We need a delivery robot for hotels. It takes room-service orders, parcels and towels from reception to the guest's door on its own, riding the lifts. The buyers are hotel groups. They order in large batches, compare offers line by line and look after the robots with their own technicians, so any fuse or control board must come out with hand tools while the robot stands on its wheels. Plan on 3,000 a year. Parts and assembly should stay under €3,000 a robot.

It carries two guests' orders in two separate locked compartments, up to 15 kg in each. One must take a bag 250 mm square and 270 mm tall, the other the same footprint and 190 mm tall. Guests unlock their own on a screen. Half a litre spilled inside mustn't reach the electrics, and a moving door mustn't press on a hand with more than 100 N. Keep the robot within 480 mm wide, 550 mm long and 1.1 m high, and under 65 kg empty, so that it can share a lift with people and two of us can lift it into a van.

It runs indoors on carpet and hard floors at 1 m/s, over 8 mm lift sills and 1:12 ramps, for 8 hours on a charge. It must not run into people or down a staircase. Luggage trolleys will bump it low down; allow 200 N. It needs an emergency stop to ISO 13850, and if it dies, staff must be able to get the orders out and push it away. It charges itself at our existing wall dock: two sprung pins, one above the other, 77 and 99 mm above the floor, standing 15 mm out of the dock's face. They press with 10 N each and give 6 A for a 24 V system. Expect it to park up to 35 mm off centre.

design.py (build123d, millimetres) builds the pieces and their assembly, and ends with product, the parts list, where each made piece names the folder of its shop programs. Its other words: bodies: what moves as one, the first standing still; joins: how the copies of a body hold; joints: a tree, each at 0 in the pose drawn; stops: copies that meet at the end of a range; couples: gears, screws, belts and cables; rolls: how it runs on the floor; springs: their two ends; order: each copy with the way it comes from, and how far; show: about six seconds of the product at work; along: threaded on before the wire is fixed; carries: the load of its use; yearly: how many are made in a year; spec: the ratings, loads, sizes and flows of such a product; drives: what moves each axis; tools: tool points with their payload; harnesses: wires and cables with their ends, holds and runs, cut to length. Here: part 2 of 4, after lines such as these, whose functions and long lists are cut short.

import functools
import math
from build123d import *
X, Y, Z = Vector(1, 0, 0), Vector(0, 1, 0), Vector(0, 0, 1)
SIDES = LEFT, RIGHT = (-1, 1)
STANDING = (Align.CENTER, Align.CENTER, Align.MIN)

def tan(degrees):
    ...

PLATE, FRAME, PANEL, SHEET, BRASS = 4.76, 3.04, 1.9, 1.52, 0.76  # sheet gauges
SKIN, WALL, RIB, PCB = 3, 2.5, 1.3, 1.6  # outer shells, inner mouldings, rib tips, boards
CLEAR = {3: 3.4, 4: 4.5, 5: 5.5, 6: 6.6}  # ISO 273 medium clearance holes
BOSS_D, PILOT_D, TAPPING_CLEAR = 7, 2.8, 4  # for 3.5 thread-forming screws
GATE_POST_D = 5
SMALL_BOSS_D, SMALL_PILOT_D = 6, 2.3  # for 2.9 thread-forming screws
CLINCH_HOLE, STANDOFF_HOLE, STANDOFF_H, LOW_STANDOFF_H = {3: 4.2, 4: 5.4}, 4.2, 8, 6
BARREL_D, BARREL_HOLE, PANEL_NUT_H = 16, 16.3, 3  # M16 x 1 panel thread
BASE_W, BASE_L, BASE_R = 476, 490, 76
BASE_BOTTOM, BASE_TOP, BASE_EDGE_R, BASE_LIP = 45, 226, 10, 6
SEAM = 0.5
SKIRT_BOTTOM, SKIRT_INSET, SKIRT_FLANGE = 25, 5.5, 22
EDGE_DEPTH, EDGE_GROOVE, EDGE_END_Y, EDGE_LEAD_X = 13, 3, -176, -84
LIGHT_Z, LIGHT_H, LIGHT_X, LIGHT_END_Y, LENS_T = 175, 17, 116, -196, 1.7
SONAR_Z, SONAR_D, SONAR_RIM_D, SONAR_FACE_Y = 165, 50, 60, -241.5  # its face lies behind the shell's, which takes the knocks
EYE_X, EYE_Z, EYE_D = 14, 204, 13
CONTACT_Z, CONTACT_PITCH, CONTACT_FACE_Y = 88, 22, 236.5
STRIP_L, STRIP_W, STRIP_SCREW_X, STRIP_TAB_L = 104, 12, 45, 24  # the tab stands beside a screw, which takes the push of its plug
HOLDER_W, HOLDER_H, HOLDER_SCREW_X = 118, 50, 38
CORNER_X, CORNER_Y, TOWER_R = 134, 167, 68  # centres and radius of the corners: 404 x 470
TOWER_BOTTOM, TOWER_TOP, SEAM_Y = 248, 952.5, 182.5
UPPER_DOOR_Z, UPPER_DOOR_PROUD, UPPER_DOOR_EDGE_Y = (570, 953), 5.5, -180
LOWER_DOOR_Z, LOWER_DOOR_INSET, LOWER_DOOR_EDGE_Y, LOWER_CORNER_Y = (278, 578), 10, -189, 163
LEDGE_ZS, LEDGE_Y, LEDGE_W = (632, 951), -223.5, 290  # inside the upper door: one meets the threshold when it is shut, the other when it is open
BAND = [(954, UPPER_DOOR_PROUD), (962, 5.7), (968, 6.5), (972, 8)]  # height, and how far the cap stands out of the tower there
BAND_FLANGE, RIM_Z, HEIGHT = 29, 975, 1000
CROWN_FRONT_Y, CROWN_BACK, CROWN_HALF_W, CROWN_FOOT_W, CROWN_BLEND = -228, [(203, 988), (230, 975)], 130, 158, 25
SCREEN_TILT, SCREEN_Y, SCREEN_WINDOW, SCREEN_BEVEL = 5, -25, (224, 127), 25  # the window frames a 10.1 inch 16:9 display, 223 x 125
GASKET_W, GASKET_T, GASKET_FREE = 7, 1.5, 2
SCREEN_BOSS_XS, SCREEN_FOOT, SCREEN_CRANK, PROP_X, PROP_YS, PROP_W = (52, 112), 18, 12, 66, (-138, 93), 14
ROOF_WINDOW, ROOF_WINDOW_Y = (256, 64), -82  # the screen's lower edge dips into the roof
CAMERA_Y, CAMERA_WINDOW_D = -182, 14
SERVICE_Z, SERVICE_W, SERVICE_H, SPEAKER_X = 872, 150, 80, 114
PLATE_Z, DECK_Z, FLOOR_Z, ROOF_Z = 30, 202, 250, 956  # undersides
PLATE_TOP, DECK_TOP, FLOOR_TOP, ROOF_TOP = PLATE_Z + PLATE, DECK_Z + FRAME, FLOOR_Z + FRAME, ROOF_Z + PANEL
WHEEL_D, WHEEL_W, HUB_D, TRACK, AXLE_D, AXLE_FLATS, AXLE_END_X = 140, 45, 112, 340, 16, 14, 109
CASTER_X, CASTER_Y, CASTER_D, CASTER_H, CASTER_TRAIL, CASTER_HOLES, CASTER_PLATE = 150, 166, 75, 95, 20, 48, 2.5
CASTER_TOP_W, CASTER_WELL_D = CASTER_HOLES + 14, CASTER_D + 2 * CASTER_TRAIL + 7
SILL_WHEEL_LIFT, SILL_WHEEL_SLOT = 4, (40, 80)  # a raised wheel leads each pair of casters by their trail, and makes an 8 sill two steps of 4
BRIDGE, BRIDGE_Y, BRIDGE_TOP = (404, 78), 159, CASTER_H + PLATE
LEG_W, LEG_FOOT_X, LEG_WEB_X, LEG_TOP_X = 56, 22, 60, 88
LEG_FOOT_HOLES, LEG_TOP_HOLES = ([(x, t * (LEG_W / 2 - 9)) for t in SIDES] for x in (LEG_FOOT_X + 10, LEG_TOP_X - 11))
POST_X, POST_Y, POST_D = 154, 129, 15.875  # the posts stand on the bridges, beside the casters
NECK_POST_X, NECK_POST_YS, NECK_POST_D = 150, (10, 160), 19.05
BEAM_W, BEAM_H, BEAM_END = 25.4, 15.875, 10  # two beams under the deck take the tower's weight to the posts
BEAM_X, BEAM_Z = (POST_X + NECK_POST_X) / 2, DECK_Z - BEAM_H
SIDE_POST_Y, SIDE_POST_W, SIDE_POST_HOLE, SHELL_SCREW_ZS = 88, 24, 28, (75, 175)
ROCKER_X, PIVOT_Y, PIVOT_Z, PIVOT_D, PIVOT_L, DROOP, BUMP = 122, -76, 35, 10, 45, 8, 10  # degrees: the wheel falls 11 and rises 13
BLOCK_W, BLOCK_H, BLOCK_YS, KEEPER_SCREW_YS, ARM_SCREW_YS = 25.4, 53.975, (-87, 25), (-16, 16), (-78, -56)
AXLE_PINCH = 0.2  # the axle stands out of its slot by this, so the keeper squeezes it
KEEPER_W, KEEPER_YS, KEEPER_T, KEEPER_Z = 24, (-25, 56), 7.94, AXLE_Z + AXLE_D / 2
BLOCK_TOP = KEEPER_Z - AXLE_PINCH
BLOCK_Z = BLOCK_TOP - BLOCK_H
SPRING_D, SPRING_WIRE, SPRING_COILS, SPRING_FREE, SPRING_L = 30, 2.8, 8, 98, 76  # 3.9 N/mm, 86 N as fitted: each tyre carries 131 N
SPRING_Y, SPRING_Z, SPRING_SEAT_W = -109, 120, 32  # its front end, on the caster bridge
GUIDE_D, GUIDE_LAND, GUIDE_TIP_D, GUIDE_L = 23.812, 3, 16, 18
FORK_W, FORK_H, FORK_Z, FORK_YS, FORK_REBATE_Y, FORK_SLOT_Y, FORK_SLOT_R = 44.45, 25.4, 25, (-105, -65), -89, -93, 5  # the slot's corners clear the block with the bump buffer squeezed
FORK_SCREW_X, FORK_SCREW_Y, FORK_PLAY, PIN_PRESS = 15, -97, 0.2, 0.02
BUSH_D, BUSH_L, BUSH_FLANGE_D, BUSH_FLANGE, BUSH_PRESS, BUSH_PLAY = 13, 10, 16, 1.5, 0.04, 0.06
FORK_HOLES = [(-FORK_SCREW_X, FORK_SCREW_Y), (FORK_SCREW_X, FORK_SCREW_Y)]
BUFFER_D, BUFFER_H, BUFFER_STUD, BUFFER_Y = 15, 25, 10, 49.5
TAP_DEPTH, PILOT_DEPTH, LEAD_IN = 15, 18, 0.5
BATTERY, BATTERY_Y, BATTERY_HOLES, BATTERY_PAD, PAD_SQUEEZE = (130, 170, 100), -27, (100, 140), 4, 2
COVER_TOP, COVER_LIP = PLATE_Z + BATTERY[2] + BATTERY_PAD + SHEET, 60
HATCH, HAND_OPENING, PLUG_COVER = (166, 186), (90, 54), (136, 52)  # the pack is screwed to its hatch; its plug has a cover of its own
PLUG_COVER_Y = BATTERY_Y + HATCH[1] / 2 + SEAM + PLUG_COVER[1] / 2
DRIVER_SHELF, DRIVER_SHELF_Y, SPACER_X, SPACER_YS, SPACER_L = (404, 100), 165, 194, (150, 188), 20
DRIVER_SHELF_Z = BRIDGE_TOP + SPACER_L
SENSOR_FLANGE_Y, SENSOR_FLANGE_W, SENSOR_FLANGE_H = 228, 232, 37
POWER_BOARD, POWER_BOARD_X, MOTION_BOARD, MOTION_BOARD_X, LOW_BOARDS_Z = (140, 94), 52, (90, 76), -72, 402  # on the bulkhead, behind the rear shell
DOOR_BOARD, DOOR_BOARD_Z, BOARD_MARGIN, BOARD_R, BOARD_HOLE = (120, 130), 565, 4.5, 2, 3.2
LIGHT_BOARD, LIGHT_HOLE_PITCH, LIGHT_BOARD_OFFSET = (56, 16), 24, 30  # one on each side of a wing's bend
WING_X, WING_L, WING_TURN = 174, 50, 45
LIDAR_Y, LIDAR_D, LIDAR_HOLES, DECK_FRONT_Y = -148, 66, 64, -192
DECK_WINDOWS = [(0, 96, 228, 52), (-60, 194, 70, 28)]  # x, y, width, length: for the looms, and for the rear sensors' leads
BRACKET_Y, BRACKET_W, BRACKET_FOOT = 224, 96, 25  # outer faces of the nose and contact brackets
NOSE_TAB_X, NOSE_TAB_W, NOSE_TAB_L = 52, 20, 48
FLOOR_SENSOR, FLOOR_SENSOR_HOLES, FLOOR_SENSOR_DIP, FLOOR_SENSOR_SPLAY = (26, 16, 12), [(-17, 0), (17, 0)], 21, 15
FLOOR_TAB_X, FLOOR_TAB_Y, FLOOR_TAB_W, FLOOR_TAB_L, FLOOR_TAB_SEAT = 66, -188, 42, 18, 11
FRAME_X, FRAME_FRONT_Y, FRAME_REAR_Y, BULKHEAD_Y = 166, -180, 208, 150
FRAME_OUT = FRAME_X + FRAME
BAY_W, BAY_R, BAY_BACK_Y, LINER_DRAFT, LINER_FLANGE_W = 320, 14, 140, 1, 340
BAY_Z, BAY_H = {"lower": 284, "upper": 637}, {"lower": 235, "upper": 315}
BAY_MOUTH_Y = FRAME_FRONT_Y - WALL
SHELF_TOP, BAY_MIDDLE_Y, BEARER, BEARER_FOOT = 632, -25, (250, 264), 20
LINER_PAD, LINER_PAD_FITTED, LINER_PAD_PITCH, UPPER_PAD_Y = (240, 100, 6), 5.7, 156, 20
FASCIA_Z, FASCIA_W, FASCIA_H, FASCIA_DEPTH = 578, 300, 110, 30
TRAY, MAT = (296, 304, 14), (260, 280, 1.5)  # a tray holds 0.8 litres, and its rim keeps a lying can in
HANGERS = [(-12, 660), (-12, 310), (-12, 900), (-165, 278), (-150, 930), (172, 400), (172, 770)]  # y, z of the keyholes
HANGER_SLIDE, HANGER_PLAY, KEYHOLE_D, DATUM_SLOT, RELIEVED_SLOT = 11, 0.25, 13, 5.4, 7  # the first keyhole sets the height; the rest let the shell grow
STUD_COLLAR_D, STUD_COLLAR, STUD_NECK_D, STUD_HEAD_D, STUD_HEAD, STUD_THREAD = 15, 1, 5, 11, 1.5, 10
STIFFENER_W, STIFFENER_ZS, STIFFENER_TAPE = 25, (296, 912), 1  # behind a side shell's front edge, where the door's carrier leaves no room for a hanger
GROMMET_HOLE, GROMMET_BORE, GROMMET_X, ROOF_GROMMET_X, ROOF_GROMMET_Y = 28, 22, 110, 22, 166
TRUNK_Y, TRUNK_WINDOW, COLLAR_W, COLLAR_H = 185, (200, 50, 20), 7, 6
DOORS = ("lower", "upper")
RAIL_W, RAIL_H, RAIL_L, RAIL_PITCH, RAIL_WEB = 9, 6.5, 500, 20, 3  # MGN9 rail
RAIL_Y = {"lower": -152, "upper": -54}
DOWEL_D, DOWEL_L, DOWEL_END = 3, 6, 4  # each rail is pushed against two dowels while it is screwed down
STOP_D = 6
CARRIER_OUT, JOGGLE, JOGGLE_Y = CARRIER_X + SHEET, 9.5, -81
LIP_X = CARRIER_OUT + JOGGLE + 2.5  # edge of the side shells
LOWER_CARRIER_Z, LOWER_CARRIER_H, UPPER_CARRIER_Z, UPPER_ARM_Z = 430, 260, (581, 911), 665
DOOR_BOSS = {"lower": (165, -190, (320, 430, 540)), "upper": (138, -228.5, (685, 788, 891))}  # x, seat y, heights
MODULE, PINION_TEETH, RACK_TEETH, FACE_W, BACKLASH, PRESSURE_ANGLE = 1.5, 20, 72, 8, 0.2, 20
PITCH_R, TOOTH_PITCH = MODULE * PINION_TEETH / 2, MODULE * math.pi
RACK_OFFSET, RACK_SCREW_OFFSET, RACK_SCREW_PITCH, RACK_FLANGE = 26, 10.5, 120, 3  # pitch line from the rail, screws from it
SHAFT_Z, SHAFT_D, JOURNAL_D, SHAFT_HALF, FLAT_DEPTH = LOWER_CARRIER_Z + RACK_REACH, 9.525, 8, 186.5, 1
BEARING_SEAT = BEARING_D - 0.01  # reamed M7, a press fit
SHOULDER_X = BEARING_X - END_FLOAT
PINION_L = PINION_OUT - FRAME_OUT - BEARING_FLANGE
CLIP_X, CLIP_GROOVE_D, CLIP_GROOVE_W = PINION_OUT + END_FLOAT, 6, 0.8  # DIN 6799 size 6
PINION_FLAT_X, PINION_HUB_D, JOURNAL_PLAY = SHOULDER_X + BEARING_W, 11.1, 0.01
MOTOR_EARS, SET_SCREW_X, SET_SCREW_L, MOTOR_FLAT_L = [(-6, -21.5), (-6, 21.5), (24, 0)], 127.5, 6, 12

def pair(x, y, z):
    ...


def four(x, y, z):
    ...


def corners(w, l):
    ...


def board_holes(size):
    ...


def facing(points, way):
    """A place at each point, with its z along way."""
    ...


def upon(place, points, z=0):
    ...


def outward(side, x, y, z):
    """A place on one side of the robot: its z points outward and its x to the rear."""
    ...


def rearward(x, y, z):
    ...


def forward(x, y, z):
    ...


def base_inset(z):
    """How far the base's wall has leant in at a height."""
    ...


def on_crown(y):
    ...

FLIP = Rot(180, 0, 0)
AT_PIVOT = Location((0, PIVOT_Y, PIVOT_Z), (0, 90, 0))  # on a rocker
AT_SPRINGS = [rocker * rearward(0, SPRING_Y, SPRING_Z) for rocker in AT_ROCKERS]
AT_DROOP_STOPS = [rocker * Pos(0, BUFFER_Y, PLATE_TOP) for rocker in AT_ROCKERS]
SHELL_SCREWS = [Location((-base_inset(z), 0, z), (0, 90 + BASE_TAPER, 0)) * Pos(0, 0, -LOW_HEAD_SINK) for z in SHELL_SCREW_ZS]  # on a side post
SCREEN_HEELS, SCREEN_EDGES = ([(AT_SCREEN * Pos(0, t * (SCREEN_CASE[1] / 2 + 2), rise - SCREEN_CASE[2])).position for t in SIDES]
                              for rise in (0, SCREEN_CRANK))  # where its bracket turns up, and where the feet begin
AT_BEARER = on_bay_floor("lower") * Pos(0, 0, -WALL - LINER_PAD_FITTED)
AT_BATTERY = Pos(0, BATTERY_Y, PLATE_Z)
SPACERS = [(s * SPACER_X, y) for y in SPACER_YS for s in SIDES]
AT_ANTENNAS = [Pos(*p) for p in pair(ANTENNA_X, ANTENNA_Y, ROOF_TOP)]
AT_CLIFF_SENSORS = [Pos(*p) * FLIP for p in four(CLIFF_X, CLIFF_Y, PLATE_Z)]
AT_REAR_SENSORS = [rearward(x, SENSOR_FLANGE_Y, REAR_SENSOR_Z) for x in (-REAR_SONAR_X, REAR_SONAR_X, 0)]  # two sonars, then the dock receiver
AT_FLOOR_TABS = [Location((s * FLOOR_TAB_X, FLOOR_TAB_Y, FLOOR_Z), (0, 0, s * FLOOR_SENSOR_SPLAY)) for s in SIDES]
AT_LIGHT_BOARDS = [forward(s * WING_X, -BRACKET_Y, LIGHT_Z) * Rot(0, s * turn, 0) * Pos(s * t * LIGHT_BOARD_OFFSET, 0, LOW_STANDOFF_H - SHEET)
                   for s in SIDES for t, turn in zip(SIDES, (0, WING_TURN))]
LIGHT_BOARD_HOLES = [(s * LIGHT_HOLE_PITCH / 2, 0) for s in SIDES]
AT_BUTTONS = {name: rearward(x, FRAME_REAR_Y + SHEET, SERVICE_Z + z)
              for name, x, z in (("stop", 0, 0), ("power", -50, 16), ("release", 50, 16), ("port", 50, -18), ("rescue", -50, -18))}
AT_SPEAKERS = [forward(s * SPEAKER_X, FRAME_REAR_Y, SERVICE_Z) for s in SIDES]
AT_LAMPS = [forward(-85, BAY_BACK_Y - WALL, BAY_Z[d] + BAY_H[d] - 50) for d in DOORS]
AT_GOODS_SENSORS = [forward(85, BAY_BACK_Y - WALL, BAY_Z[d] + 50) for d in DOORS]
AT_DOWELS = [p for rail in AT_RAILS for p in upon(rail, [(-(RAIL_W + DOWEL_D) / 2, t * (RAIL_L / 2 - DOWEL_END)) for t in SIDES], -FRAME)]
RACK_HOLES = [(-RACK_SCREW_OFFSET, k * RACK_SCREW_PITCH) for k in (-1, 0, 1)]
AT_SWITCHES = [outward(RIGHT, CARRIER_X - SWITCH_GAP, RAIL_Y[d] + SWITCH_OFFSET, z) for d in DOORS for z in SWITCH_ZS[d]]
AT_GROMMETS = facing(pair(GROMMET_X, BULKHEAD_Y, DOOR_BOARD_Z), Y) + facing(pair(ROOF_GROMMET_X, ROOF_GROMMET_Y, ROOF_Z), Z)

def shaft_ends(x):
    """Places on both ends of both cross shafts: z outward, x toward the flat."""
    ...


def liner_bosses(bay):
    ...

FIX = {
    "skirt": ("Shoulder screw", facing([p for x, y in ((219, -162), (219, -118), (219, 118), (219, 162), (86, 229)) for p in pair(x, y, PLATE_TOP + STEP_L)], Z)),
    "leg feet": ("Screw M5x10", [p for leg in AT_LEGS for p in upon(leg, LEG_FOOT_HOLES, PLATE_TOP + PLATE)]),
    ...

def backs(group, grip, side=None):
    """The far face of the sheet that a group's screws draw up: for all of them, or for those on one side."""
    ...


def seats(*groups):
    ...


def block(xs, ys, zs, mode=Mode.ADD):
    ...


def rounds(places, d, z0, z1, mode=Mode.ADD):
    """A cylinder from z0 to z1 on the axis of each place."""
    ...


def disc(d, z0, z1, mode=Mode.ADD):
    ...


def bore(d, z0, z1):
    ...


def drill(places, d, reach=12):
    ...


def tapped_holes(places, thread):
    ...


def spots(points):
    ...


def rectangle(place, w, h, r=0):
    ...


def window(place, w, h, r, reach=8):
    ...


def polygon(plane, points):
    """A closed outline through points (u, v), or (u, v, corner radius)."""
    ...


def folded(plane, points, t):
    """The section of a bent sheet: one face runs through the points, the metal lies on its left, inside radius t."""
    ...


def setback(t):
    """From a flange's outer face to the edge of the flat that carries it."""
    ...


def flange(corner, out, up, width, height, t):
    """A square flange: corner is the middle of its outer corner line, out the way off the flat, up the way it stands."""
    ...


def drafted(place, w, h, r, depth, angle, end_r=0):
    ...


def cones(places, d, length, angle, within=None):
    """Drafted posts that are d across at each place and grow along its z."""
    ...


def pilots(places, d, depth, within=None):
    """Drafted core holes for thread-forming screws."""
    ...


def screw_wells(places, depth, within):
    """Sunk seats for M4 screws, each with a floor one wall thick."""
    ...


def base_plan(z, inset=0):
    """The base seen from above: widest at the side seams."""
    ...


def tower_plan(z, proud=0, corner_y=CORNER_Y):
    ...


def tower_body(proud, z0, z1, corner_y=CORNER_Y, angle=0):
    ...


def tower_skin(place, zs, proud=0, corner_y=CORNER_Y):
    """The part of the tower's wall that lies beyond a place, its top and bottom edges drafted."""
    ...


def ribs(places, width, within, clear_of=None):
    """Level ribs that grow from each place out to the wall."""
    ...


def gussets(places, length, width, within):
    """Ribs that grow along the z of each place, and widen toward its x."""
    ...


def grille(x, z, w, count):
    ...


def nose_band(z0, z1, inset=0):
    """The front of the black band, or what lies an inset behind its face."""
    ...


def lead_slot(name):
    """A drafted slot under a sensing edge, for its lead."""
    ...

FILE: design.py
def make_side_shell(side):
    zs, middle = (TOWER_BOTTOM, TOWER_TOP), (TOWER_BOTTOM + TOWER_TOP) / 2
    feet = [outward(side, FRAME_OUT + STUD_COLLAR, y, z) for y, z in HANGERS]
    reach, inside = CORNER_X + TOWER_R - FRAME_OUT - STUD_COLLAR, tower_body(-SKIN / 2, *zs)
    with BuildPart() as room:  # ends short of both edges, which leaves a return lip at each
        add(tower_body(-SKIN, zs[0] - 2, zs[1] + 2))
        add(drafted(outward(side, LIP_X - 1, 0, middle), 2 * (SEAM_Y - WALL), HEIGHT, 0, 20, 1), mode=Mode.INTERSECT)
    with BuildPart() as shell:
        add(tower_body(0, zs[0] - 1, zs[1] + 1))
        add(drafted(outward(side, LIP_X, 0, middle), 2 * SEAM_Y, zs[1] - zs[0], 0, 20, 1), mode=Mode.INTERSECT)
        add(room.part, mode=Mode.SUBTRACT)
        for z in (265, 420, 600, 760, 942):
            short = STIFFENER_W + 2 if STIFFENER_ZS[0] < z < STIFFENER_ZS[1] else 0
            add(drafted(outward(side, LIP_X + 1, short / 2, z), 2 * CORNER_Y - short, RIB + 0.3, 0, 6.5, -1))
        add(cones(feet, BOSS_D, reach, 0.5, inside))
        add(gussets([p * Pos(0, 0, 3) * Rot(0, 0, turn) for p in feet for turn in (90, 270, 180 if p.position.Y > 0 else 0)], reach - 3, 16, inside))
        pilots(feet, PILOT_D, reach - SKIN)
    return shell.part


def make_left_side_shell():
    return make_side_shell(LEFT)


def make_right_side_shell():
    return make_side_shell(RIGHT)


def service_recess(grow=0, past=0):
    return drafted(rearward(0, FRAME_REAR_Y + SHEET + SEAM - past, SERVICE_Z), SERVICE_W + 2 * grow, SERVICE_H + 2 * grow, 10 + grow, 35, -4)


def make_rear_shell():
    zs = (TOWER_BOTTOM, TOWER_TOP)
    inside = tower_body(-SKIN / 2, *zs)
    with BuildPart() as collar:
        add(service_recess(WALL))
        add(inside, mode=Mode.INTERSECT)
    with BuildPart() as shell:
        tower_skin(rearward(0, SEAM_Y + SEAM, sum(zs) / 2), zs)
        add(ribs([rearward(0, 205, z) for z in (265, 440, 650, 800)], BASE_W, inside, tower_body(-9, *zs)))
        add(collar.part)
        add(service_recess(0, 1), mode=Mode.SUBTRACT)
        screw_wells(seats("rear shell"), 32, inside)
        for s in SIDES:
            grille(s * SPEAKER_X, SERVICE_Z, 32, 5)
    return shell.part


def door_bosses(door, proud, corner_y, zs, depth):
    feet = backs(f"{door} skin", SHEET)
    add(cones(feet, SMALL_BOSS_D, 30, 0.6, tower_body(proud - SKIN / 2, *zs, corner_y)))
    pilots(feet, SMALL_PILOT_D, depth)


def make_upper_door():
    zs, proud = UPPER_DOOR_Z, UPPER_DOOR_PROUD
    inside, clear = tower_body(proud - SKIN / 2, *zs), tower_body(proud - 10, *zs)
    with BuildPart() as door:
        tower_skin(forward(0, UPPER_DOOR_EDGE_Y, sum(zs) / 2), zs, proud)
        add(ribs([forward(0, -205, z) for z in (660, 925)], BASE_W, inside, clear))
        add(ribs([forward(0, -205, z) for z in (740, 835)], 240, inside, clear))
        add(ribs([forward(0, LEDGE_Y, z) for z in LEDGE_ZS], LEDGE_W, inside))
        door_bosses("upper", proud, CORNER_Y, zs, 9.3)
    return door.part


def make_lower_door():
    zs, proud = LOWER_DOOR_Z, -LOWER_DOOR_INSET
    inside, clear = tower_body(proud - SKIN / 2, *zs, LOWER_CORNER_Y), tower_body(proud - 8, *zs, LOWER_CORNER_Y)
    with BuildPart() as door:
        tower_skin(forward(0, LOWER_DOOR_EDGE_Y, sum(zs) / 2), zs, proud, LOWER_CORNER_Y)
        add(ribs([forward(0, -194, z) for z in (284, 375, 485, 564)], BASE_W, inside, clear))
        door_bosses("lower", proud, LOWER_CORNER_Y, zs, 18.5)
    return door.part


# ================================================================ cap
def make_cap_band():
    (low, first), flange_top = BAND[0], ROOF_TOP + WALL
    with BuildPart() as band:
        loft([tower_plan(z, proud) for z, proud in BAND], ruled=True)
        loft([tower_plan(flange_top, first - WALL), *[tower_plan(z, proud - WALL) for z, proud in BAND[1:]]], ruled=True, mode=Mode.SUBTRACT)
        add(tower_body(first - WALL, low, ROOF_TOP, angle=1), mode=Mode.SUBTRACT)
        add(tower_body(-BAND_FLANGE, low, HEIGHT), mode=Mode.SUBTRACT)
        drill(seats("roof", "top cover"), CLEAR[4], 5)
        add(drafted(Pos(0, UPPER_DOOR_EDGE_Y + SEAM - TOWER_R, low), BASE_W + 10, 2 * TOWER_R, 0, ROOF_TOP - low, 2), mode=Mode.SUBTRACT)  # the lintel edge takes the lip's place
        lead_slot("lintel")
    return band.part


@functools.cache
def crown_body(drop=0):
    """All that lies under the top face: a level rim, and a ramp that rises past the screen and falls to the back."""
    rim, top = RIM_Z - drop, HEIGHT - drop
    crest_y = CROWN_FRONT_Y + (HEIGHT - RIM_Z) / tan(SCREEN_TILT)
    (shoulder_y, shoulder_z), (back_y, _) = CROWN_BACK
    root = 15  # the ramp starts this far under the rim, so that its blends run out into it
    back_y += root * (back_y - shoulder_y) / (shoulder_z - RIM_Z)
    foot_x = CROWN_FOOT_W + root * (CROWN_FOOT_W - CROWN_HALF_W) / (top + 1 - rim)
    side_view = [(CROWN_FRONT_Y - root / tan(SCREEN_TILT), rim - root), (crest_y, top, 60), (shoulder_y, shoulder_z - drop, 40), (back_y, rim - root)]
    front_view = [(-foot_x, rim - root), (foot_x, rim - root), (CROWN_HALF_W, top + 1), (-CROWN_HALF_W, top + 1)]
    with BuildPart() as body:
        extrude(polygon(Plane.YZ, side_view), BASE_W, both=True)
        extrude(polygon(Plane.XZ, front_view), BASE_L, both=True, mode=Mode.INTERSECT)
        fillet([e for e in body.edges() if abs(e.center().X) > CROWN_HALF_W and e.center().Z > rim - root + 1], CROWN_BLEND)
        block((-BASE_W, BASE_W), (-BASE_L, BASE_L), (rim - 100, rim))
    return body.part


def screen_opening():
    """Bevelled down to the glass."""
    past = 1
    w, l = (size - 2 * past * tan(SCREEN_BEVEL) for size in SCREEN_WINDOW)
    return drafted(on_crown(SCREEN_Y) * Pos(0, 0, -SKIN - past), w, l, 2, SKIN + 2 * past, -SCREEN_BEVEL)


def make_top_cover():
    (under, proud), feet = BAND[-1], backs("top cover", PANEL + WALL) + backs("screen bracket", SHEET)
    with BuildPart() as props:  # crossed ribs that come down on the roof when a guest leans on the screen
        for x, y, z in (p for y in PROP_YS for p in pair(PROP_X, y, ROOF_TOP + 0.3)):
            add([drafted(Location((x, y, z), (0, 0, turn)), PROP_W, RIB, 0, 45, -0.5) for turn in (0, 90)])
        add(crown_body(SKIN / 2), mode=Mode.INTERSECT)
    with BuildPart() as rim:
        add(tower_body(proud, under, RIM_Z, angle=3))
        fillet(rim.faces().sort_by(Axis.Z)[-1].edges(), 2)
        add(tower_body(-2, under, HEIGHT + 5))
    with BuildPart() as spigot:  # locates the cover in the band
        add(tower_body(proud - 4.8, under - 4, under + 1, angle=-2))
        add(tower_body(proud - 6.3, under - 4, under + 1, angle=2), mode=Mode.SUBTRACT)
    with BuildPart() as cover:
        add(crown_body())
        add(rim.part, mode=Mode.INTERSECT)
        add(crown_body(SKIN), mode=Mode.SUBTRACT)
        add([spigot.part, props.part])
        add(cones(feet, BOSS_D, 40, 0.5, crown_body(SKIN / 2)))
        pilots(feet, PILOT_D, 40, crown_body(SKIN + 0.5))
        add(screen_opening(), mode=Mode.SUBTRACT)
        drill([Pos(on_crown(CAMERA_Y).position)], CAMERA_WINDOW_D + 0.7, 6)
    return cover.part


def make_camera_window():
    with BuildPart() as lens:
        disc(CAMERA_WINDOW_D, -SKIN, 0)
        disc(CAMERA_WINDOW_D + 7, -SKIN - 1.2, -SKIN)
        bore(CAMERA_WINDOW_D - 3, -SKIN - 1.2, -1.5)
    return lens.part


# ================================================================ bays
def bay_room(bay, grow=0, past=0):
    """The inside of a bay, grown into its wall, and run out past its mouth."""
    lean = past * tan(LINER_DRAFT)
    mouth = rearward(0, BAY_MOUTH_Y - past, BAY_Z[bay] + BAY_H[bay] / 2)
    depth = BAY_BACK_Y - WALL - BAY_MOUTH_Y + grow + past
    return drafted(mouth, BAY_W + 2 * (grow + lean), BAY_H[bay] + 2 * (grow + lean), BAY_R + grow + lean, depth, LINER_DRAFT, 6 + grow)


def make_liner(bay):
    k, feet = DOORS.index(bay), facing(liner_bosses(bay), -Y)
    with BuildPart() as liner:
        add(bay_room(bay, WALL))
        extrude(rectangle(rearward(0, BAY_MOUTH_Y, BAY_Z[bay] + BAY_H[bay] / 2), LINER_FLANGE_W, BAY_H[bay] + 7, 8), WALL)
        add(bay_room(bay, 0, 1), mode=Mode.SUBTRACT)
        add(cones(feet, BOSS_D, BULKHEAD_Y - BAY_BACK_Y + 1, 1))
        pilots(feet, PILOT_D, BULKHEAD_Y - BAY_BACK_Y)
        add(cones([forward(0, BULKHEAD_Y, BAY_Z[bay] + BAY_H[bay] / 2)], GATE_POST_D, BULKHEAD_Y - BAY_BACK_Y + 1, 1))  # takes the gate, and props the back wall
        drill([AT_LAMPS[k], AT_GOODS_SENSORS[k]], BARREL_HOLE)
    return liner.part


def make_lower_liner():
    return make_liner("lower")


def make_upper_liner():
    return make_liner("upper")


def fascia_body(inset=0, past=0):
    return drafted(forward(0, FRAME_FRONT_Y + past, FASCIA_Z), FASCIA_W - 2 * inset, FASCIA_H - 2 * inset, 8 - inset, FASCIA_DEPTH - inset + past, 1.5, 5 - inset)


def make_fascia():
    """Closes the drive deck between the bays and carries the upper bay's threshold out to the doors."""
    feet = backs("fascia", SHEET)
    with BuildPart() as fascia:
        add(fascia_body())
        extrude(rectangle(forward(0, FRAME_FRONT_Y, FASCIA_Z), LINER_FLANGE_W, FASCIA_H + 0.6, 3), WALL)
        add(fascia_body(WALL, 1), mode=Mode.SUBTRACT)
        add(cones(feet, BOSS_D, FASCIA_DEPTH - 1, 0.5))
        pilots(feet, PILOT_D, FASCIA_DEPTH - WALL)
    return fascia.part


def tray_body(inset=0, past=0):
    w, l, h = TRAY
    return drafted(Pos(0, 0, h + past) * FLIP, w - 2 * inset, l - 2 * inset, 16 - inset, h - inset + past, 5, 4 - inset)


def make_spill_tray():
    with BuildPart() as tray:
        add(tray_body())
        add(tray_body(2, 1), mode=Mode.SUBTRACT)
    return tray.part


# ================================================================ chassis sheets
def make_base_plate():
    with BuildPart() as plate:
        extrude(base_plan(PLATE_Z, SKIRT_INSET + SKIN + SEAM), PLATE)
        block((-BASE_W, BASE_W), (-BASE_L, EDGE_END_Y), (0, BASE_TOP), Mode.SUBTRACT)
        add(nose_band(PLATE_Z, PLATE_TOP, EDGE_DEPTH))  # backs the safety edge
        drill(facing(four(CASTER_X, CASTER_Y, PLATE_Z), Z), CASTER_WELL_D)
        for s in SIDES:
            window(Pos(s * (TRACK / 2 + 20), 0, PLATE_Z), WHEEL_W + 50, WHEEL_D + 6, 8)
            window(Pos(s * (ROCKER_X + 10), -21, PLATE_Z), BLOCK_W + 26, 104, 5)  # axle block
            window(Pos(s * ROCKER_X, FORK_REBATE_Y + 13, PLATE_Z), FORK_W + 4, 26, 2)  # the fork's rebate bears on its front edge
            window(Pos(0, s * CASTER_Y, PLATE_Z), *SILL_WHEEL_SLOT, 4)
        window(Pos(0, BATTERY_Y, PLATE_Z), BATTERY[0] + 2, BATTERY[1] + 2, 7)
        window(Pos(0, BATTERY_Y + BATTERY[1] / 2, PLATE_Z), HAND_OPENING[0], 2 * HAND_OPENING[1], 12)
        drill(AT_CLIFF_SENSORS, BARREL_HOLE)
        drill(seats("skirt", "battery cover", "hatch", "plug cover", "brackets") + AT_DROOP_STOPS, 4)
        drill(seats("leg feet"), 5)
        drill(seats("side post feet"), CLEAR[5])
        drill(seats("forks"), CLEAR[6])
    return plate.part


def make_bridge_leg():
    """The right one; y = 0 is its middle."""
    top = CASTER_H - PLATE
    with BuildPart() as leg:
        extrude(folded(Plane.XZ, [(LEG_FOOT_X, PLATE_TOP), (LEG_WEB_X, PLATE_TOP), (LEG_WEB_X, top), (LEG_TOP_X, top)], PLATE), LEG_W / 2, both=True)
        drill(upon(Pos(), LEG_FOOT_HOLES, PLATE_TOP), CLEAR[5])
        drill(upon(Pos(), LEG_TOP_HOLES, top), 5)
    return leg.part


def bridge(end):
    """Lies across two legs, with two casters and a sill wheel under it and two posts on it."""
    extrude(rectangle(Pos(0, end * BRIDGE_Y, CASTER_H), *BRIDGE, 6), PLATE)
    drill(seats(*[name for name in FIX if name.startswith("caster")]), 5)
    drill(seats("bridges"), CLEAR[5])
    drill(seats("front posts", "rear posts"), CLEAR[6])


def make_caster_bridge():
    """Two flanges seat the springs."""
    with BuildPart() as body:
        bridge(-1)
        for corner in pair(ROCKER_X, SPRING_Y, CASTER_H):
            flange(corner, Y, Z, SPRING_SEAT_W, SPRING_Z + SPRING_SEAT_W / 2 - CASTER_H, PLATE)
        drill(AT_SPRINGS, CLEAR[4])
    return body.part


def make_shelf_bridge():
    """Also carries the driver shelf."""
    with BuildPart() as body:
        bridge(1)
        drill(upon(Pos(), SPACERS, BRIDGE_TOP), 4)
    return body.part


def make_spring_arm():
    """Stands on the axle block; the spring pushes it back, and so the wheel down."""
    back = SPRING_Y + SPRING_L + PLATE
    with BuildPart() as arm:
        extrude(folded(Plane.YZ, [(BLOCK_YS[0], BLOCK_TOP), (back, BLOCK_TOP), (back, SPRING_Z + SPRING_SEAT_W / 2)], PLATE), SPRING_SEAT_W / 2, both=True)
        drill(upon(Pos(), [(0, y) for y in ARM_SCREW_YS], BLOCK_TOP), CLEAR[6])
        drill([rearward(0, back, SPRING_Z)], CLEAR[4])
    return arm.part


def make_side_post():
    """A channel between base plate and deck whose web lies against the leaning wall; x = 0 is the base's widest line."""
    low, high = (-base_inset(z) - SKIN - 0.02 for z in (PLATE_TOP, DECK_Z))
    tip = -SIDE_POST_HOLE - 9
    with BuildPart() as post:
        extrude(folded(Plane.XZ, [(tip, PLATE_TOP), (low, PLATE_TOP), (high, DECK_Z), (tip, DECK_Z)], PLATE), SIDE_POST_W / 2, both=True)
        drill([Pos(-SIDE_POST_HOLE, 0, z) for z in (PLATE_TOP, DECK_Z)], 5)
        drill(SHELL_SCREWS, 4)
    return post.part


def make_axle_keeper():
    """Its tail comes down on the droop stop."""
    front, rear = KEEPER_YS
    with BuildPart() as keeper:
        extrude(rectangle(Pos(0, (front + rear) / 2), KEEPER_W, rear - front, 3), KEEPER_T)
        drill(spots([(0, y) for y in KEEPER_SCREW_YS]), CLEAR[6])
    return keeper.part


def make_deck():
    """Its rear flange carries the sensors that look astern."""
    with BuildPart() as deck:
        extrude(base_plan(DECK_Z, 7), FRAME)
        window(Pos(0, DECK_FRONT_Y - 50, DECK_Z), 280, 100, 10)
        window(Pos(0, SENSOR_FLANGE_Y - setback(FRAME) + 20, DECK_Z), SENSOR_FLANGE_W + 8, 40, 2)
        flange((0, SENSOR_FLANGE_Y, DECK_TOP), Y, -Z, SENSOR_FLANGE_W, SENSOR_FLANGE_H, FRAME)
        for x, y, w, l in DECK_WINDOWS:
            window(Pos(x, y, DECK_Z), w, l, 12)
        drill(AT_REAR_SENSORS, BARREL_HOLE)
        drill([Pos(0, LIDAR_Y, DECK_Z)], LIDAR_D + 2)
        drill(seats("lidar"), CLINCH_HOLE[3])
        drill(seats("lid"), CLINCH_HOLE[4])
        drill(seats("side post tops"), CLEAR[5])
        drill(seats("nose top"), CLEAR[4])
        drill(seats("post tops", "neck feet"), CLEAR[6], 2 * BEAM_H)
    return deck.part


def make_battery_cover():
    x, top = BATTERY[0] / 2 + SEAM + SHEET, COVER_TOP
    y, foot = BATTERY[1] / 2 + SEAM + SHEET, PLATE_TOP + SHEET
    with BuildPart() as cover:
        section = folded(Plane.XZ.offset(-BATTERY_Y), [(x + 22, foot), (x, foot), (x, top), (-x, top), (-x, foot), (-x - 22, foot)], SHEET)
        extrude(section, y - setback(SHEET), both=True)
        for t in SIDES:
            flange((0, BATTERY_Y + t * y, top), Y * t, -Z, 110, COVER_LIP, SHEET)
        drill(seats("battery cover"), CLEAR[4])
    return cover.part


def make_battery_hatch():
    with BuildPart() as hatch:
        extrude(rectangle(AT_BATTERY, *HATCH, 8), -PANEL)
        drill(seats("hatch", "battery"), CLEAR[4])
    return hatch.part


def make_plug_cover():
    with BuildPart() as cover:
        extrude(rectangle(Pos(0, PLUG_COVER_Y, PLATE_Z), *PLUG_COVER, 8), -PANEL)
        drill(seats("plug cover"), CLEAR[4])
    return cover.part


def make_driver_shelf():
    with BuildPart() as shelf:
        extrude(rectangle(Pos(0, DRIVER_SHELF_Y, DRIVER_SHELF_Z), *DRIVER_SHELF, 12), SHEET)
        for s in SIDES:  # open to the front round the posts, so that it draws out to the rear
            window(Pos(s * (POST_X + 10), POST_Y - 10, DRIVER_SHELF_Z), POST_D + 22, POST_D + 24, 5)
        drill(seats("driver shelf"), CLEAR[4])
        drill(seats("units"), CLINCH_HOLE[3])
    return shelf.part


def bracket(end, half_outline):
    """An upright on a foot that points to the robot's middle."""
    low = [(BRACKET_W / 2, PLATE_TOP + setback(SHEET))] + half_outline
    outline = polygon(Plane.XZ.offset(-end * BRACKET_Y), low + [(-p[0], *p[1:]) for p in low[::-1]])
    extrude(outline, SHEET, dir=Y * -end)
    flange((0, end * BRACKET_Y, PLATE_TOP), -Z, Y * -end, BRACKET_W, BRACKET_FOOT, SHEET)
    window(Pos(0, end * CASTER_Y, PLATE_TOP), *SILL_WHEEL_SLOT, 4)
    drill(seats("brackets"), CLEAR[4])


def make_nose_bracket():
    x, tip, low, high = BRACKET_W / 2, WING_X - 6, LIGHT_Z - 16, LIGHT_Z + 14
    end = Vector(WING_X, -BRACKET_Y) + (X * WING_L).rotate(Axis.Z, WING_TURN)
    wing = [(tip, -BRACKET_Y), (WING_X, -BRACKET_Y), (end.X, end.Y)]  # carries the light round the corner
    outer, inner, root = NOSE_TAB_X + NOSE_TAB_W / 2, NOSE_TAB_X - NOSE_TAB_W / 2, DECK_Z - setback(SHEET)
    with BuildPart() as nose:
        bracket(-1, [(x, low - 30, 8), (tip, low), (tip, high), (outer, high, 3), (outer, root), (inner, root), (inner, high, 1.5), (x - 10, high, 1.5), (x - 10, EYE_Z + 12, 4)])
        for s in SIDES:
            flange((s * NOSE_TAB_X, -BRACKET_Y, DECK_Z), Z, Y, NOSE_TAB_W, NOSE_TAB_L, SHEET)  # ties the top to the deck
            extrude(folded(Plane.XY.offset(low), [(s * u, v) for u, v in wing[::s]], SHEET), high - low)
        drill(seats("light boards"), STANDOFF_HOLE)
        drill(seats("depth camera"), CLEAR[3])
        drill(seats("nose top"), CLINCH_HOLE[4])
        drill([forward(0, -BRACKET_Y, SONAR_Z)], BARREL_HOLE)
        window(forward(0, -BRACKET_Y, EYE_Z), 22, 14, 4)
        for place in AT_LIGHT_BOARDS:
            window(place, 11, 12, 2, 10)
    return nose.part


def make_contact_bracket():
    low = CONTACT_Z - HOLDER_H / 2
    with BuildPart() as rear:
        bracket(1, [(BRACKET_W / 2, low - 7), (HOLDER_W / 2, low), (HOLDER_W / 2, low + HOLDER_H + 3, 4)])
        drill(seats("contact holder"), CLEAR[3])
        for s in SIDES:
            window(rearward(0, BRACKET_Y, CONTACT_Z) * Pos(s * STRIP_SCREW_X, s * (CONTACT_PITCH + STRIP_W) / 2), 18, 15, 3)
    return rear.part


def make_charging_strip():
    """A plated strip with a 6.3 x 0.8 push-on tab (DIN 46244)."""
    with BuildPart() as strip:
        extrude(rectangle(Pos(), STRIP_L, STRIP_W, 3), BRASS)
        flange((STRIP_SCREW_X, STRIP_W / 2 + setback(BRASS), BRASS), Y, -Z, 6.3, STRIP_TAB_L, BRASS)
        drill(spots([(s * STRIP_SCREW_X, 0) for s in SIDES]), CLEAR[3])
    return strip.part


# ================================================================ tower sheets
def make_tower_floor():
    root, tip = 2 * FRAME, (Z * FLOOR_TAB_L).rotate(Axis.X, FLOOR_SENSOR_DIP)
    with BuildPart() as floor:
        extrude(tower_plan(FLOOR_Z, -SKIN - 1), FRAME)
        for x, y in corners(2 * (CORNER_X + TOWER_R), 2 * SEAM_Y):  # clear of the side shells' lips
            window(Pos(x, y, FLOOR_Z), 24, 36, 2)
        window(Pos(0, TRUNK_Y, FLOOR_Z), *TRUNK_WINDOW)
        for tab in AT_FLOOR_TABS:  # a floor sensor looks out through the notch that its tab leaves
            window(tab * Pos(0, root - 40), FLOOR_TAB_W + 8, 80, 2)
            extrude(folded(Plane(tab * Plane.YZ.location), [(tip.Y, tip.Z), (0, 0), (root + 1, 0)], FRAME), FLOOR_TAB_W / 2, both=True)
        drill(seats("floor sensors"), 3, 7)
        drill(seats("sill"), TAPPING_CLEAR + 0.2)
        drill(seats("frame feet", "bearer"), CLINCH_HOLE[4])
        drill(seats("neck tops"), CLEAR[6])
    return floor.part

def make_side_frame(side):
    back = setback(FRAME)
    front, rear, low, high = FRAME_FRONT_Y, FRAME_REAR_Y - back, FLOOR_TOP + back, ROOF_Z - back
    face = functools.partial(outward, side, FRAME_OUT)
    with BuildPart() as frame:
        block((side * FRAME_X, side * FRAME_OUT), (front, rear), (low, high))
        flange((side * FRAME_OUT, 8, FLOOR_TOP), -Z, X * -side, 364, 32, FRAME)
        flange((side * FRAME_OUT, FRAME_REAR_Y, (low + high) / 2), Y, X * -side, high - low - 10, 29, FRAME)
        for y, width in ((-135, 64), (75, 180)):  # the upper door's carrier drops in between these
            flange((side * FRAME_X, y, ROOF_Z), Z, X * side, width, 21, FRAME)
        for z, h in ((395, 220), (565, 60), (780, 220)):
            window(face(98, z), 84, h, 20)
        for k, (y, z) in enumerate(HANGERS):  # keyholes: the shell slides forward in them, and the rear shell then keeps it there
            slot = RELIEVED_SLOT if k else DATUM_SLOT
            drill([face(y + HANGER_SLIDE, z)], KEYHOLE_D)
            window(face(y + HANGER_SLIDE / 2, z), HANGER_SLIDE + slot, slot, slot / 2 - 0.1)
        drill(AT_DOWELS, DOWEL_D - PIN_PRESS)
        drill(seats("rails"), 3)
        drill(seats("roof", "service panel", "rear shell"), CLINCH_HOLE[4])
        drill(seats("bulkhead", "shelf", "door motors", "frame feet"), CLEAR[4])
        drill(seats("neck tops"), CLEAR[6])
        drill(shaft_ends(FRAME_X), BEARING_SEAT)
        drill(AT_SWITCHES, 8.4, 15)
    return frame.part


def make_left_side_frame():
    return make_side_frame(LEFT)


def make_right_side_frame():
    return make_side_frame(RIGHT)


def make_bulkhead():
    low, high, x = FLOOR_TOP + 10, ROOF_Z - 6, FRAME_X - setback(PANEL)
    with BuildPart() as bulkhead:
        block((-x, x), (BULKHEAD_Y, BULKHEAD_Y + PANEL), (low, high))
        for s in SIDES:
            for z in sorted({p.position.Z for p in seats("bulkhead")}):
                flange((s * FRAME_X, BULKHEAD_Y, z), X * s, Y, 44, 23, PANEL)
        drill(seats("bulkhead"), CLINCH_HOLE[4], 6)
        drill(seats("liners"), TAPPING_CLEAR + 0.2)
        drill(seats("boards"), STANDOFF_HOLE)
        drill(seats("router"), CLINCH_HOLE[3])
        drill(AT_LAMPS + AT_GOODS_SENSORS, 30, 20)  # a socket spanner reaches their nuts
        drill(AT_GROMMETS[:2], GROMMET_HOLE)
    return bulkhead.part


def make_shelf():
    x, front, rear = FRAME_X - setback(SHEET), FRAME_FRONT_Y + setback(SHEET), BULKHEAD_Y - 4
    with BuildPart() as shelf:
        block((-x, x), (front, rear), (SHELF_TOP - SHEET, SHELF_TOP))
        for s in SIDES:
            flange((s * FRAME_X, (front + rear) / 2, SHELF_TOP), X * s, -Z, rear - front - 8, 16.5, SHEET)
        flange((0, FRAME_FRONT_Y, SHELF_TOP), -Y, -Z, 220, SHELF_TOP - FASCIA_Z + 12, SHEET)
        drill(seats("shelf"), CLINCH_HOLE[4])
        drill(seats("fascia"), TAPPING_CLEAR + 0.2)
    return shelf.part


def make_bearer():
    """Its top follows the draft of the liner's floor."""
    foot = FLOOR_TOP + SHEET
    front, rear = ((AT_BEARER * Pos(0, t * BEARER[1] / 2)).position for t in SIDES)
    path = [(rear.Y + BEARER_FOOT, foot), (rear.Y, foot), (rear.Y, rear.Z), (front.Y, front.Z), (front.Y, foot), (front.Y - BEARER_FOOT, foot)]
    with BuildPart() as bearer:
        extrude(folded(Plane.YZ, path, SHEET), BEARER[0] / 2, both=True)
        drill(seats("bearer"), CLEAR[4])
    return bearer.part


def make_roof():
    with BuildPart() as roof:
        extrude(tower_plan(ROOF_Z, -2), PANEL)
        drill(seats("roof"), CLEAR[4])
        drill(seats("top cover"), TAPPING_CLEAR + 0.2)
        drill(seats("camera"), CLINCH_HOLE[3])
        drill(AT_GROMMETS[2:], GROMMET_HOLE)
        drill(AT_ANTENNAS, BARREL_HOLE)
        window(Pos(0, ROOF_WINDOW_Y, ROOF_Z), *ROOF_WINDOW, 4)
    return roof.part


def make_screen_bracket():
    """Draws the screen up against its gasket under the top cover."""
    front, rear = SCREEN_EDGES
    path = [(p.Y, p.Z) for p in (rear + Y * SCREEN_FOOT, rear, *SCREEN_HEELS[::-1], front, front - Y * SCREEN_FOOT)]
    with BuildPart() as plate:
        extrude(folded(Plane.YZ, path, SHEET), max(SCREEN_BOSS_XS) + SCREEN_FOOT / 2, both=True)
        drill(seats("screen"), CLEAR[4], 3)  # VESA 75
        drill(seats("screen bracket"), TAPPING_CLEAR + 0.2)
    return plate.part


def make_service_panel():
    with BuildPart() as panel:
        extrude(rectangle(rearward(0, FRAME_REAR_Y, SERVICE_Z), 318, SERVICE_H + 14, 5), SHEET)
        drill(AT_BUTTONS.values(), BARREL_HOLE)
        drill(AT_SPEAKERS, 32)
        drill(seats("speakers"), CLINCH_HOLE[3])
        drill(seats("service panel"), CLEAR[4])
    return panel.part


def make_stiffener():
    return make_pad(STIFFENER_W, STIFFENER_ZS[1] - STIFFENER_ZS[0], PLATE, 3)


def make_lower_carrier():
    """The same angle serves both sides; z = 0 is its middle."""
    x, y, zs = DOOR_BOSS["lower"]
    rear, down = RAIL_Y["lower"] + RACK_OFFSET - 5.5, Pos(0, 0, -LOWER_CARRIER_Z)
    with BuildPart() as carrier:
        extrude(folded(Plane.XY, [(x - 7, y), (CARRIER_OUT, y), (CARRIER_OUT, rear)], SHEET), LOWER_CARRIER_H / 2, both=True)
        drill([down * p for p in seats("lower skin", "lower carriages")], CLEAR[3], 5)
        drill([down * p for p in seats("lower racks")], CLINCH_HOLE[3])
    return carrier.part


def make_upper_carrier(side):
    """Joggled out past the lower door, then bent round its corner to the upper skin."""
    x, y, _ = DOOR_BOSS["upper"]
    out, knee, (low, high) = CARRIER_OUT + JOGGLE, -200, UPPER_CARRIER_Z
    path = [(x - 9, y), (out - (knee - y), y), (out, knee), (out, JOGGLE_Y - JOGGLE), (CARRIER_OUT, JOGGLE_Y), (CARRIER_OUT, RAIL_Y["upper"] + RACK_OFFSET - 5.5)]
    with BuildPart() as carrier:
        extrude(folded(Plane.XY.offset(low), [(side * u, v) for u, v in path[::side]], SHEET), high - low)
        under_arm = polygon(Plane.YZ, [(-BASE_L, low), (JOGGLE_Y - 26, low), (JOGGLE_Y - 26, UPPER_ARM_Z, 20), (-BASE_L, UPPER_ARM_Z)])
        extrude(under_arm, BASE_W, both=True, mode=Mode.SUBTRACT)
        drill(seats("upper skin", "upper carriages"), CLEAR[3], 5)
        drill(seats("upper racks"), CLINCH_HOLE[3])
    return carrier.part


def make_left_upper_carrier():
    return make_upper_carrier(LEFT)


def make_right_upper_carrier():
    return make_upper_carrier(RIGHT)


# ================================================================ suspension, posts and door gearing
def make_tapped_rod(d, length, thread):
    with BuildPart() as rod:
        disc(d, 0, length)
        chamfer(rod.edges().filter_by(GeomType.CIRCLE), LEAD_IN)
        tapped_holes([Pos(), Pos(0, 0, length) * FLIP], thread)
    return rod.part


def make_deck_post():
    return make_tapped_rod(POST_D, BEAM_Z - BRIDGE_TOP, 6)


def make_neck_post():
    return make_tapped_rod(NECK_POST_D, FLOOR_Z - DECK_TOP, 6)


BEAM_HOLES = [(x - BEAM_X, y) for x, ys in ((POST_X, (-POST_Y, POST_Y)), (NECK_POST_X, NECK_POST_YS)) for y in ys]
AXLE_SLOT_W, AXLE_SLOT_DEPTH, FORK_SLOT_W = AXLE_FLATS + 0.05, AXLE_D - AXLE_PINCH, BLOCK_W + 2 * BUSH_FLANGE + FORK_PLAY


def make_deck_beam():
    """The right one; turned over, it serves the left. z = 0 is its middle."""
    with BuildPart() as beam:
        block((-BEAM_W / 2, BEAM_W / 2), (-POST_Y - BEAM_END, max(NECK_POST_YS) + BEAM_END), (-BEAM_H / 2, BEAM_H / 2))
        drill(spots(BEAM_HOLES), CLEAR[6])
    return beam.part


def make_axle_block():
    with BuildPart() as body:
        block((-BLOCK_W / 2, BLOCK_W / 2), BLOCK_YS, (BLOCK_Z, BLOCK_TOP))
        drill([AT_PIVOT], BUSH_D, BLOCK_W)  # H7 for the bushes
        chamfer(body.edges().filter_by(GeomType.CIRCLE), LEAD_IN)
        block((-BLOCK_W, BLOCK_W), (-AXLE_SLOT_W / 2, AXLE_SLOT_W / 2), (BLOCK_TOP - AXLE_SLOT_DEPTH, BLOCK_TOP), Mode.SUBTRACT)
        tapped_holes(facing([(0, y, BLOCK_TOP) for y in KEEPER_SCREW_YS + ARM_SCREW_YS], -Z), 6)
    return body.part


def make_pivot_fork():
    """Both cheeks are reamed in one pass, so the pin lies true whatever the plate's holes do."""
    with BuildPart() as fork:
        block((-FORK_W / 2, FORK_W / 2), FORK_YS, (FORK_Z, FORK_Z + FORK_H))
        drill([AT_PIVOT], PIVOT_D - PIN_PRESS, FORK_W)
        chamfer(fork.edges().filter_by(GeomType.CIRCLE), LEAD_IN)
        window(Pos(0, FORK_YS[1], PIVOT_Z), FORK_SLOT_W, 2 * (FORK_YS[1] - FORK_SLOT_Y), FORK_SLOT_R, FORK_H)
        block((-FORK_W, FORK_W), (FORK_YS[0], FORK_REBATE_Y), (FORK_Z, PLATE_TOP), Mode.SUBTRACT)
        drill(upon(Pos(), FORK_HOLES, PLATE_TOP), 6, FORK_H)
    return fork.part


def make_tube(outer, inner, length):
    with BuildPart() as tube:
        disc(outer, 0, length)
        bore(inner, 0, length)
    return tube.part


def make_wheel_spring():
    return make_tube(SPRING_D, SPRING_D - 2 * SPRING_WIRE, SPRING_L)


def make_spring_guide():
    """Its land centres the spring's end coil; the taper lets the rest lean."""
    with BuildPart() as guide:
        revolve(polygon(Plane.XZ, [(0, 0), (GUIDE_D / 2, 0), (GUIDE_D / 2, GUIDE_LAND), (GUIDE_TIP_D / 2, GUIDE_L), (0, GUIDE_L)]), Axis.Z)
        bore(4, 0, GUIDE_L)
    return guide.part


def make_cross_shaft():
    """Along z, with its three flats toward +x."""
    with BuildPart() as shaft:
        disc(JOURNAL_D - JOURNAL_PLAY, -SHAFT_HALF, SHAFT_HALF)
        chamfer(shaft.edges().filter_by(GeomType.CIRCLE), LEAD_IN)
        disc(SHAFT_D, -SHOULDER_X, SHOULDER_X)
        for s in SIDES:
            groove = (s * CLIP_X, s * (CLIP_X + CLIP_GROOVE_W))
            bore(JOURNAL_D, *groove)
            disc(CLIP_GROOVE_D, *groove)
            block((JOURNAL_D / 2 - FLAT_DEPTH, SHAFT_D), (-SHAFT_D, SHAFT_D), (s * PINION_FLAT_X, s * SHAFT_HALF), Mode.SUBTRACT)
        block((SHAFT_D / 2 - FLAT_DEPTH, SHAFT_D), (-SHAFT_D, SHAFT_D), (SET_SCREW_X - MOTOR_FLAT_L / 2, SET_SCREW_X + MOTOR_FLAT_L / 2), Mode.SUBTRACT)
    return shaft.part


def tooth_gap():
    """One gap between involute flanks, on +x."""
    base_r, root_r, out_r = PITCH_R * math.cos(math.radians(PRESSURE_ANGLE)), PITCH_R - 1.25 * MODULE, PITCH_R + 1.2 * MODULE

    def involute(r):
        pressure = math.acos(min(base_r / r, 1))
        return math.tan(pressure) - pressure

    def flank(r, s):
        angle = (TOOTH_PITCH + BACKLASH) / 4 / PITCH_R - involute(PITCH_R) + involute(r)
        return (r * math.cos(angle), s * r * math.sin(angle))

    with BuildSketch() as gap:
        with BuildLine():
            for s in SIDES:
                Line(flank(root_r, s), flank(base_r, s))
                Spline(*[flank(base_r + (out_r - base_r) * k / 4, s) for k in range(5)])
            for r in (root_r, out_r):
                Line(flank(r, -1), flank(r, 1))
        make_face()
    return gap.sketch


def make_pinion():
    """z = 0 lies toward the bearing; the flat of the D-bore is toward +x."""
    with BuildSketch(Plane.XY.offset(PINION_L - FACE_W)) as wheel:
        Circle(PITCH_R + MODULE)
        with PolarLocations(0, PINION_TEETH):
            add(tooth_gap(), mode=Mode.SUBTRACT)
    with BuildPart() as pinion:
        extrude(wheel.sketch, FACE_W)
        disc(PINION_HUB_D, 0, PINION_L)
        bore(JOURNAL_D + 0.08, 0, PINION_L)
        block((JOURNAL_D / 2 - FLAT_DEPTH + 0.04, JOURNAL_D / 2 + 0.1), (-3, 3), (0, PINION_L))
    return pinion.part


def make_rack():
    """Along y with its pitch line at x = 0; z = 0 lies on the carrier."""
    half, root, back = RACK_TEETH * TOOTH_PITCH / 2, -1.25 * MODULE, -4.5
    thick = (TOOTH_PITCH - BACKLASH) / 4
    tooth = [(x, s * (thick - x * tan(PRESSURE_ANGLE))) for x, s in ((root, -1), (MODULE, -1), (MODULE, 1), (root, 1))]
    teeth = [(x, y - half + (k + 0.5) * TOOTH_PITCH) for k in range(RACK_TEETH) for x, y in tooth]
    with BuildPart() as rack:
        extrude(polygon(Plane.XY.offset(RACK_FLANGE - FACE_W), [(back, -half), (root, -half), *teeth, (root, half), (back, half)]), FACE_W)
        block((-RACK_SCREW_OFFSET - 4.7, back), (-half, half), (0, RACK_FLANGE))
        drill(spots(RACK_HOLES), 3.8)  # wide, to set the backlash
    return rack.part


# ================================================================ pads and boards
def make_pad(w, l, t, r=6):
    with BuildPart() as pad:
        extrude(rectangle(Pos(), w, l, r), t)
    return pad.part


def make_liner_pad():
    return make_pad(*LINER_PAD)


def make_bay_mat():
    return make_pad(*MAT, 12)


def make_battery_pad():
    return make_pad(BATTERY[0] - 10, 24, BATTERY_PAD + PAD_SQUEEZE)


def make_stiffener_tape():
    """Thick enough to shear as the shell grows with warmth."""
    return make_pad(STIFFENER_W, STIFFENER_ZS[1] - STIFFENER_ZS[0], STIFFENER_TAPE, 3)


def make_drip_collar():
    """Dams the cable window: what a tray doesn't hold runs off the floor's edge, outside the neck."""
    w, l, r = TRUNK_WINDOW
    with BuildPart() as collar:
        extrude(rectangle(Pos(), w + 2 * COLLAR_W, l + 2 * COLLAR_W, r + COLLAR_W), COLLAR_H)
        window(Pos(), w, l, r)
    return collar.part


def make_screen_gasket():
    w, l = (size + 2 for size in SCREEN_WINDOW)
    with BuildPart() as gasket:
        extrude(rectangle(Pos(), w + 2 * GASKET_W, l + 2 * GASKET_W, 6), GASKET_FREE)
        window(Pos(), w, l, 3)
    return gasket.part


def make_pcb(size, holes):
    with BuildPart() as board:
        extrude(rectangle(Pos(), *size, BOARD_R), PCB)
        drill(spots(holes), BOARD_HOLE)
    return board.part


def make_power_board():
    return make_pcb(POWER_BOARD, board_holes(POWER_BOARD))


def make_motion_board():
    return make_pcb(MOTION_BOARD, board_holes(MOTION_BOARD))


def make_door_board():
    return make_pcb(DOOR_BOARD, board_holes(DOOR_BOARD))


def make_light_board():
    return make_pcb(LIGHT_BOARD, LIGHT_BOARD_HOLES)


# ================================================================ bought units
def make_hub_stator():
    """Axle, winding and bearings of the hub motor; z points outward from the tyre's middle."""
    end, shoulder = AXLE_END_X - TRACK / 2, ROCKER_X + BLOCK_W / 2 - TRACK / 2
    with BuildPart() as stator:
        disc(AXLE_D, end, 19)
        for s in SIDES:
            block((s * AXLE_FLATS / 2, s * AXLE_D), (-AXLE_D, AXLE_D), (end, shoulder), Mode.SUBTRACT)
        disc(22, shoulder, -20)
        disc(35, -23, -14)
        disc(35, 12, 20)
        disc(96, -12, 10)
        bore(8, end, end + 12)
    return stator.part


def make_hub_rotor():
    with BuildPart() as rotor:
        disc(HUB_D, -WHEEL_W / 2 - 1, WHEEL_W / 2 + 1)
        chamfer(rotor.edges().filter_by(GeomType.CIRCLE), 1)
        bore(97.5, -15, 13)
        bore(35.06, -23.05, 20.05)
        bore(23, -WHEEL_W, 0)
    return rotor.part


def make_tyre():
    with BuildPart() as tyre:
        disc(WHEEL_D, -WHEEL_W / 2, WHEEL_W / 2)
        fillet(tyre.edges().filter_by(GeomType.CIRCLE), 7)
        for z in (-9, 7):
            bore(WHEEL_D + 1, z, z + 2)
            disc(WHEEL_D - 4, z, z + 2)
        bore(HUB_D, -WHEEL_W, WHEEL_W)
    return tyre.part


def make_caster_plate():
    with BuildPart() as plate:
        extrude(rectangle(Pos(), CASTER_TOP_W, CASTER_TOP_W, 6), -CASTER_PLATE)
        drill(spots(corners(CASTER_HOLES, CASTER_HOLES)), CLEAR[5])
        disc(42, -7, 0)
        disc(12, -15, 0)
        disc(22, -17, -14.1)
    return plate.part


AT_CASTER_AXLE = Location((0, CASTER_TRAIL, CASTER_D / 2 - CASTER_H), (0, 90, 0))


def make_caster_fork():
    z = AT_CASTER_AXLE.position.Z
    cheek = [(-16, -12), (16, -12), (CASTER_TRAIL + 11, z - 9, 6), (CASTER_TRAIL - 7, z - 9, 6)]
    with BuildPart() as fork:
        disc(46, -14.05, -7.05)
        bore(12.06, -15, 0)
        for s in SIDES:
            extrude(polygon(Plane.YZ.offset(s * 13.1), cheek), s * 2.5)
        rounds([AT_CASTER_AXLE], 8, -17.5, 17.5)
    return fork.part


def make_caster_wheel():
    with BuildPart() as wheel:
        disc(CASTER_D, -11.5, 11.5)
        fillet(wheel.edges().filter_by(GeomType.CIRCLE), 5)
        disc(18, -13, 13)
        bore(8.06, -13, 13)
    return wheel.part


AT_SILL_AXLE = Location((0, 0, SILL_WHEEL_LIFT + CASTER_D / 2 - CASTER_H), (0, 90, 0))


def make_sill_fork():
    z, half = AT_SILL_AXLE.position.Z, CASTER_HOLES / 2
    with BuildPart() as fork:
        extrude(rectangle(Pos(), CASTER_TOP_W, CASTER_TOP_W, 6), -CASTER_PLATE)
        drill(spots(corners(CASTER_HOLES, CASTER_HOLES)), CLEAR[5])
        for s in SIDES:
            extrude(polygon(Plane.YZ.offset(s * 13.1), [(-half, 0), (half, 0), (9, z - 9, 6), (-9, z - 9, 6)]), s * CASTER_PLATE)
        rounds([AT_SILL_AXLE], 8, -17.5, 17.5)
    return fork.part


def make_sill_wheel():
    return make_caster_wheel()


def make_bush():
    with BuildPart() as bush:
        disc(BUSH_D + BUSH_PRESS, BUSH_FLANGE - BUSH_L, 0)  # s7
        disc(BUSH_FLANGE_D, 0, BUSH_FLANGE)
        bore(PIVOT_D + BUSH_PLAY, -BUSH_L, BUSH_L)
    return bush.part


def make_rocker_buffer():
    with BuildPart() as buffer:
        disc(BUFFER_D, 0, BUFFER_H)
        disc(4, -BUFFER_STUD, 0)
    return buffer.part


def make_rail():
    holes = spots([(0, (k + 0.5) * RAIL_PITCH - RAIL_L / 2) for k in range(RAIL_L // RAIL_PITCH)])
    with BuildPart() as rail:
        Box(RAIL_W, RAIL_L, RAIL_H, align=STANDING)
        for s in SIDES:
            block((s * (RAIL_W / 2 - 0.8), s * RAIL_W), (-RAIL_L, RAIL_L), (3.8, 5.4), Mode.SUBTRACT)
        drill(holes, 3.5)
        rounds(holes, STOP_D, RAIL_WEB, RAIL_H, Mode.SUBTRACT)
    return rail.part
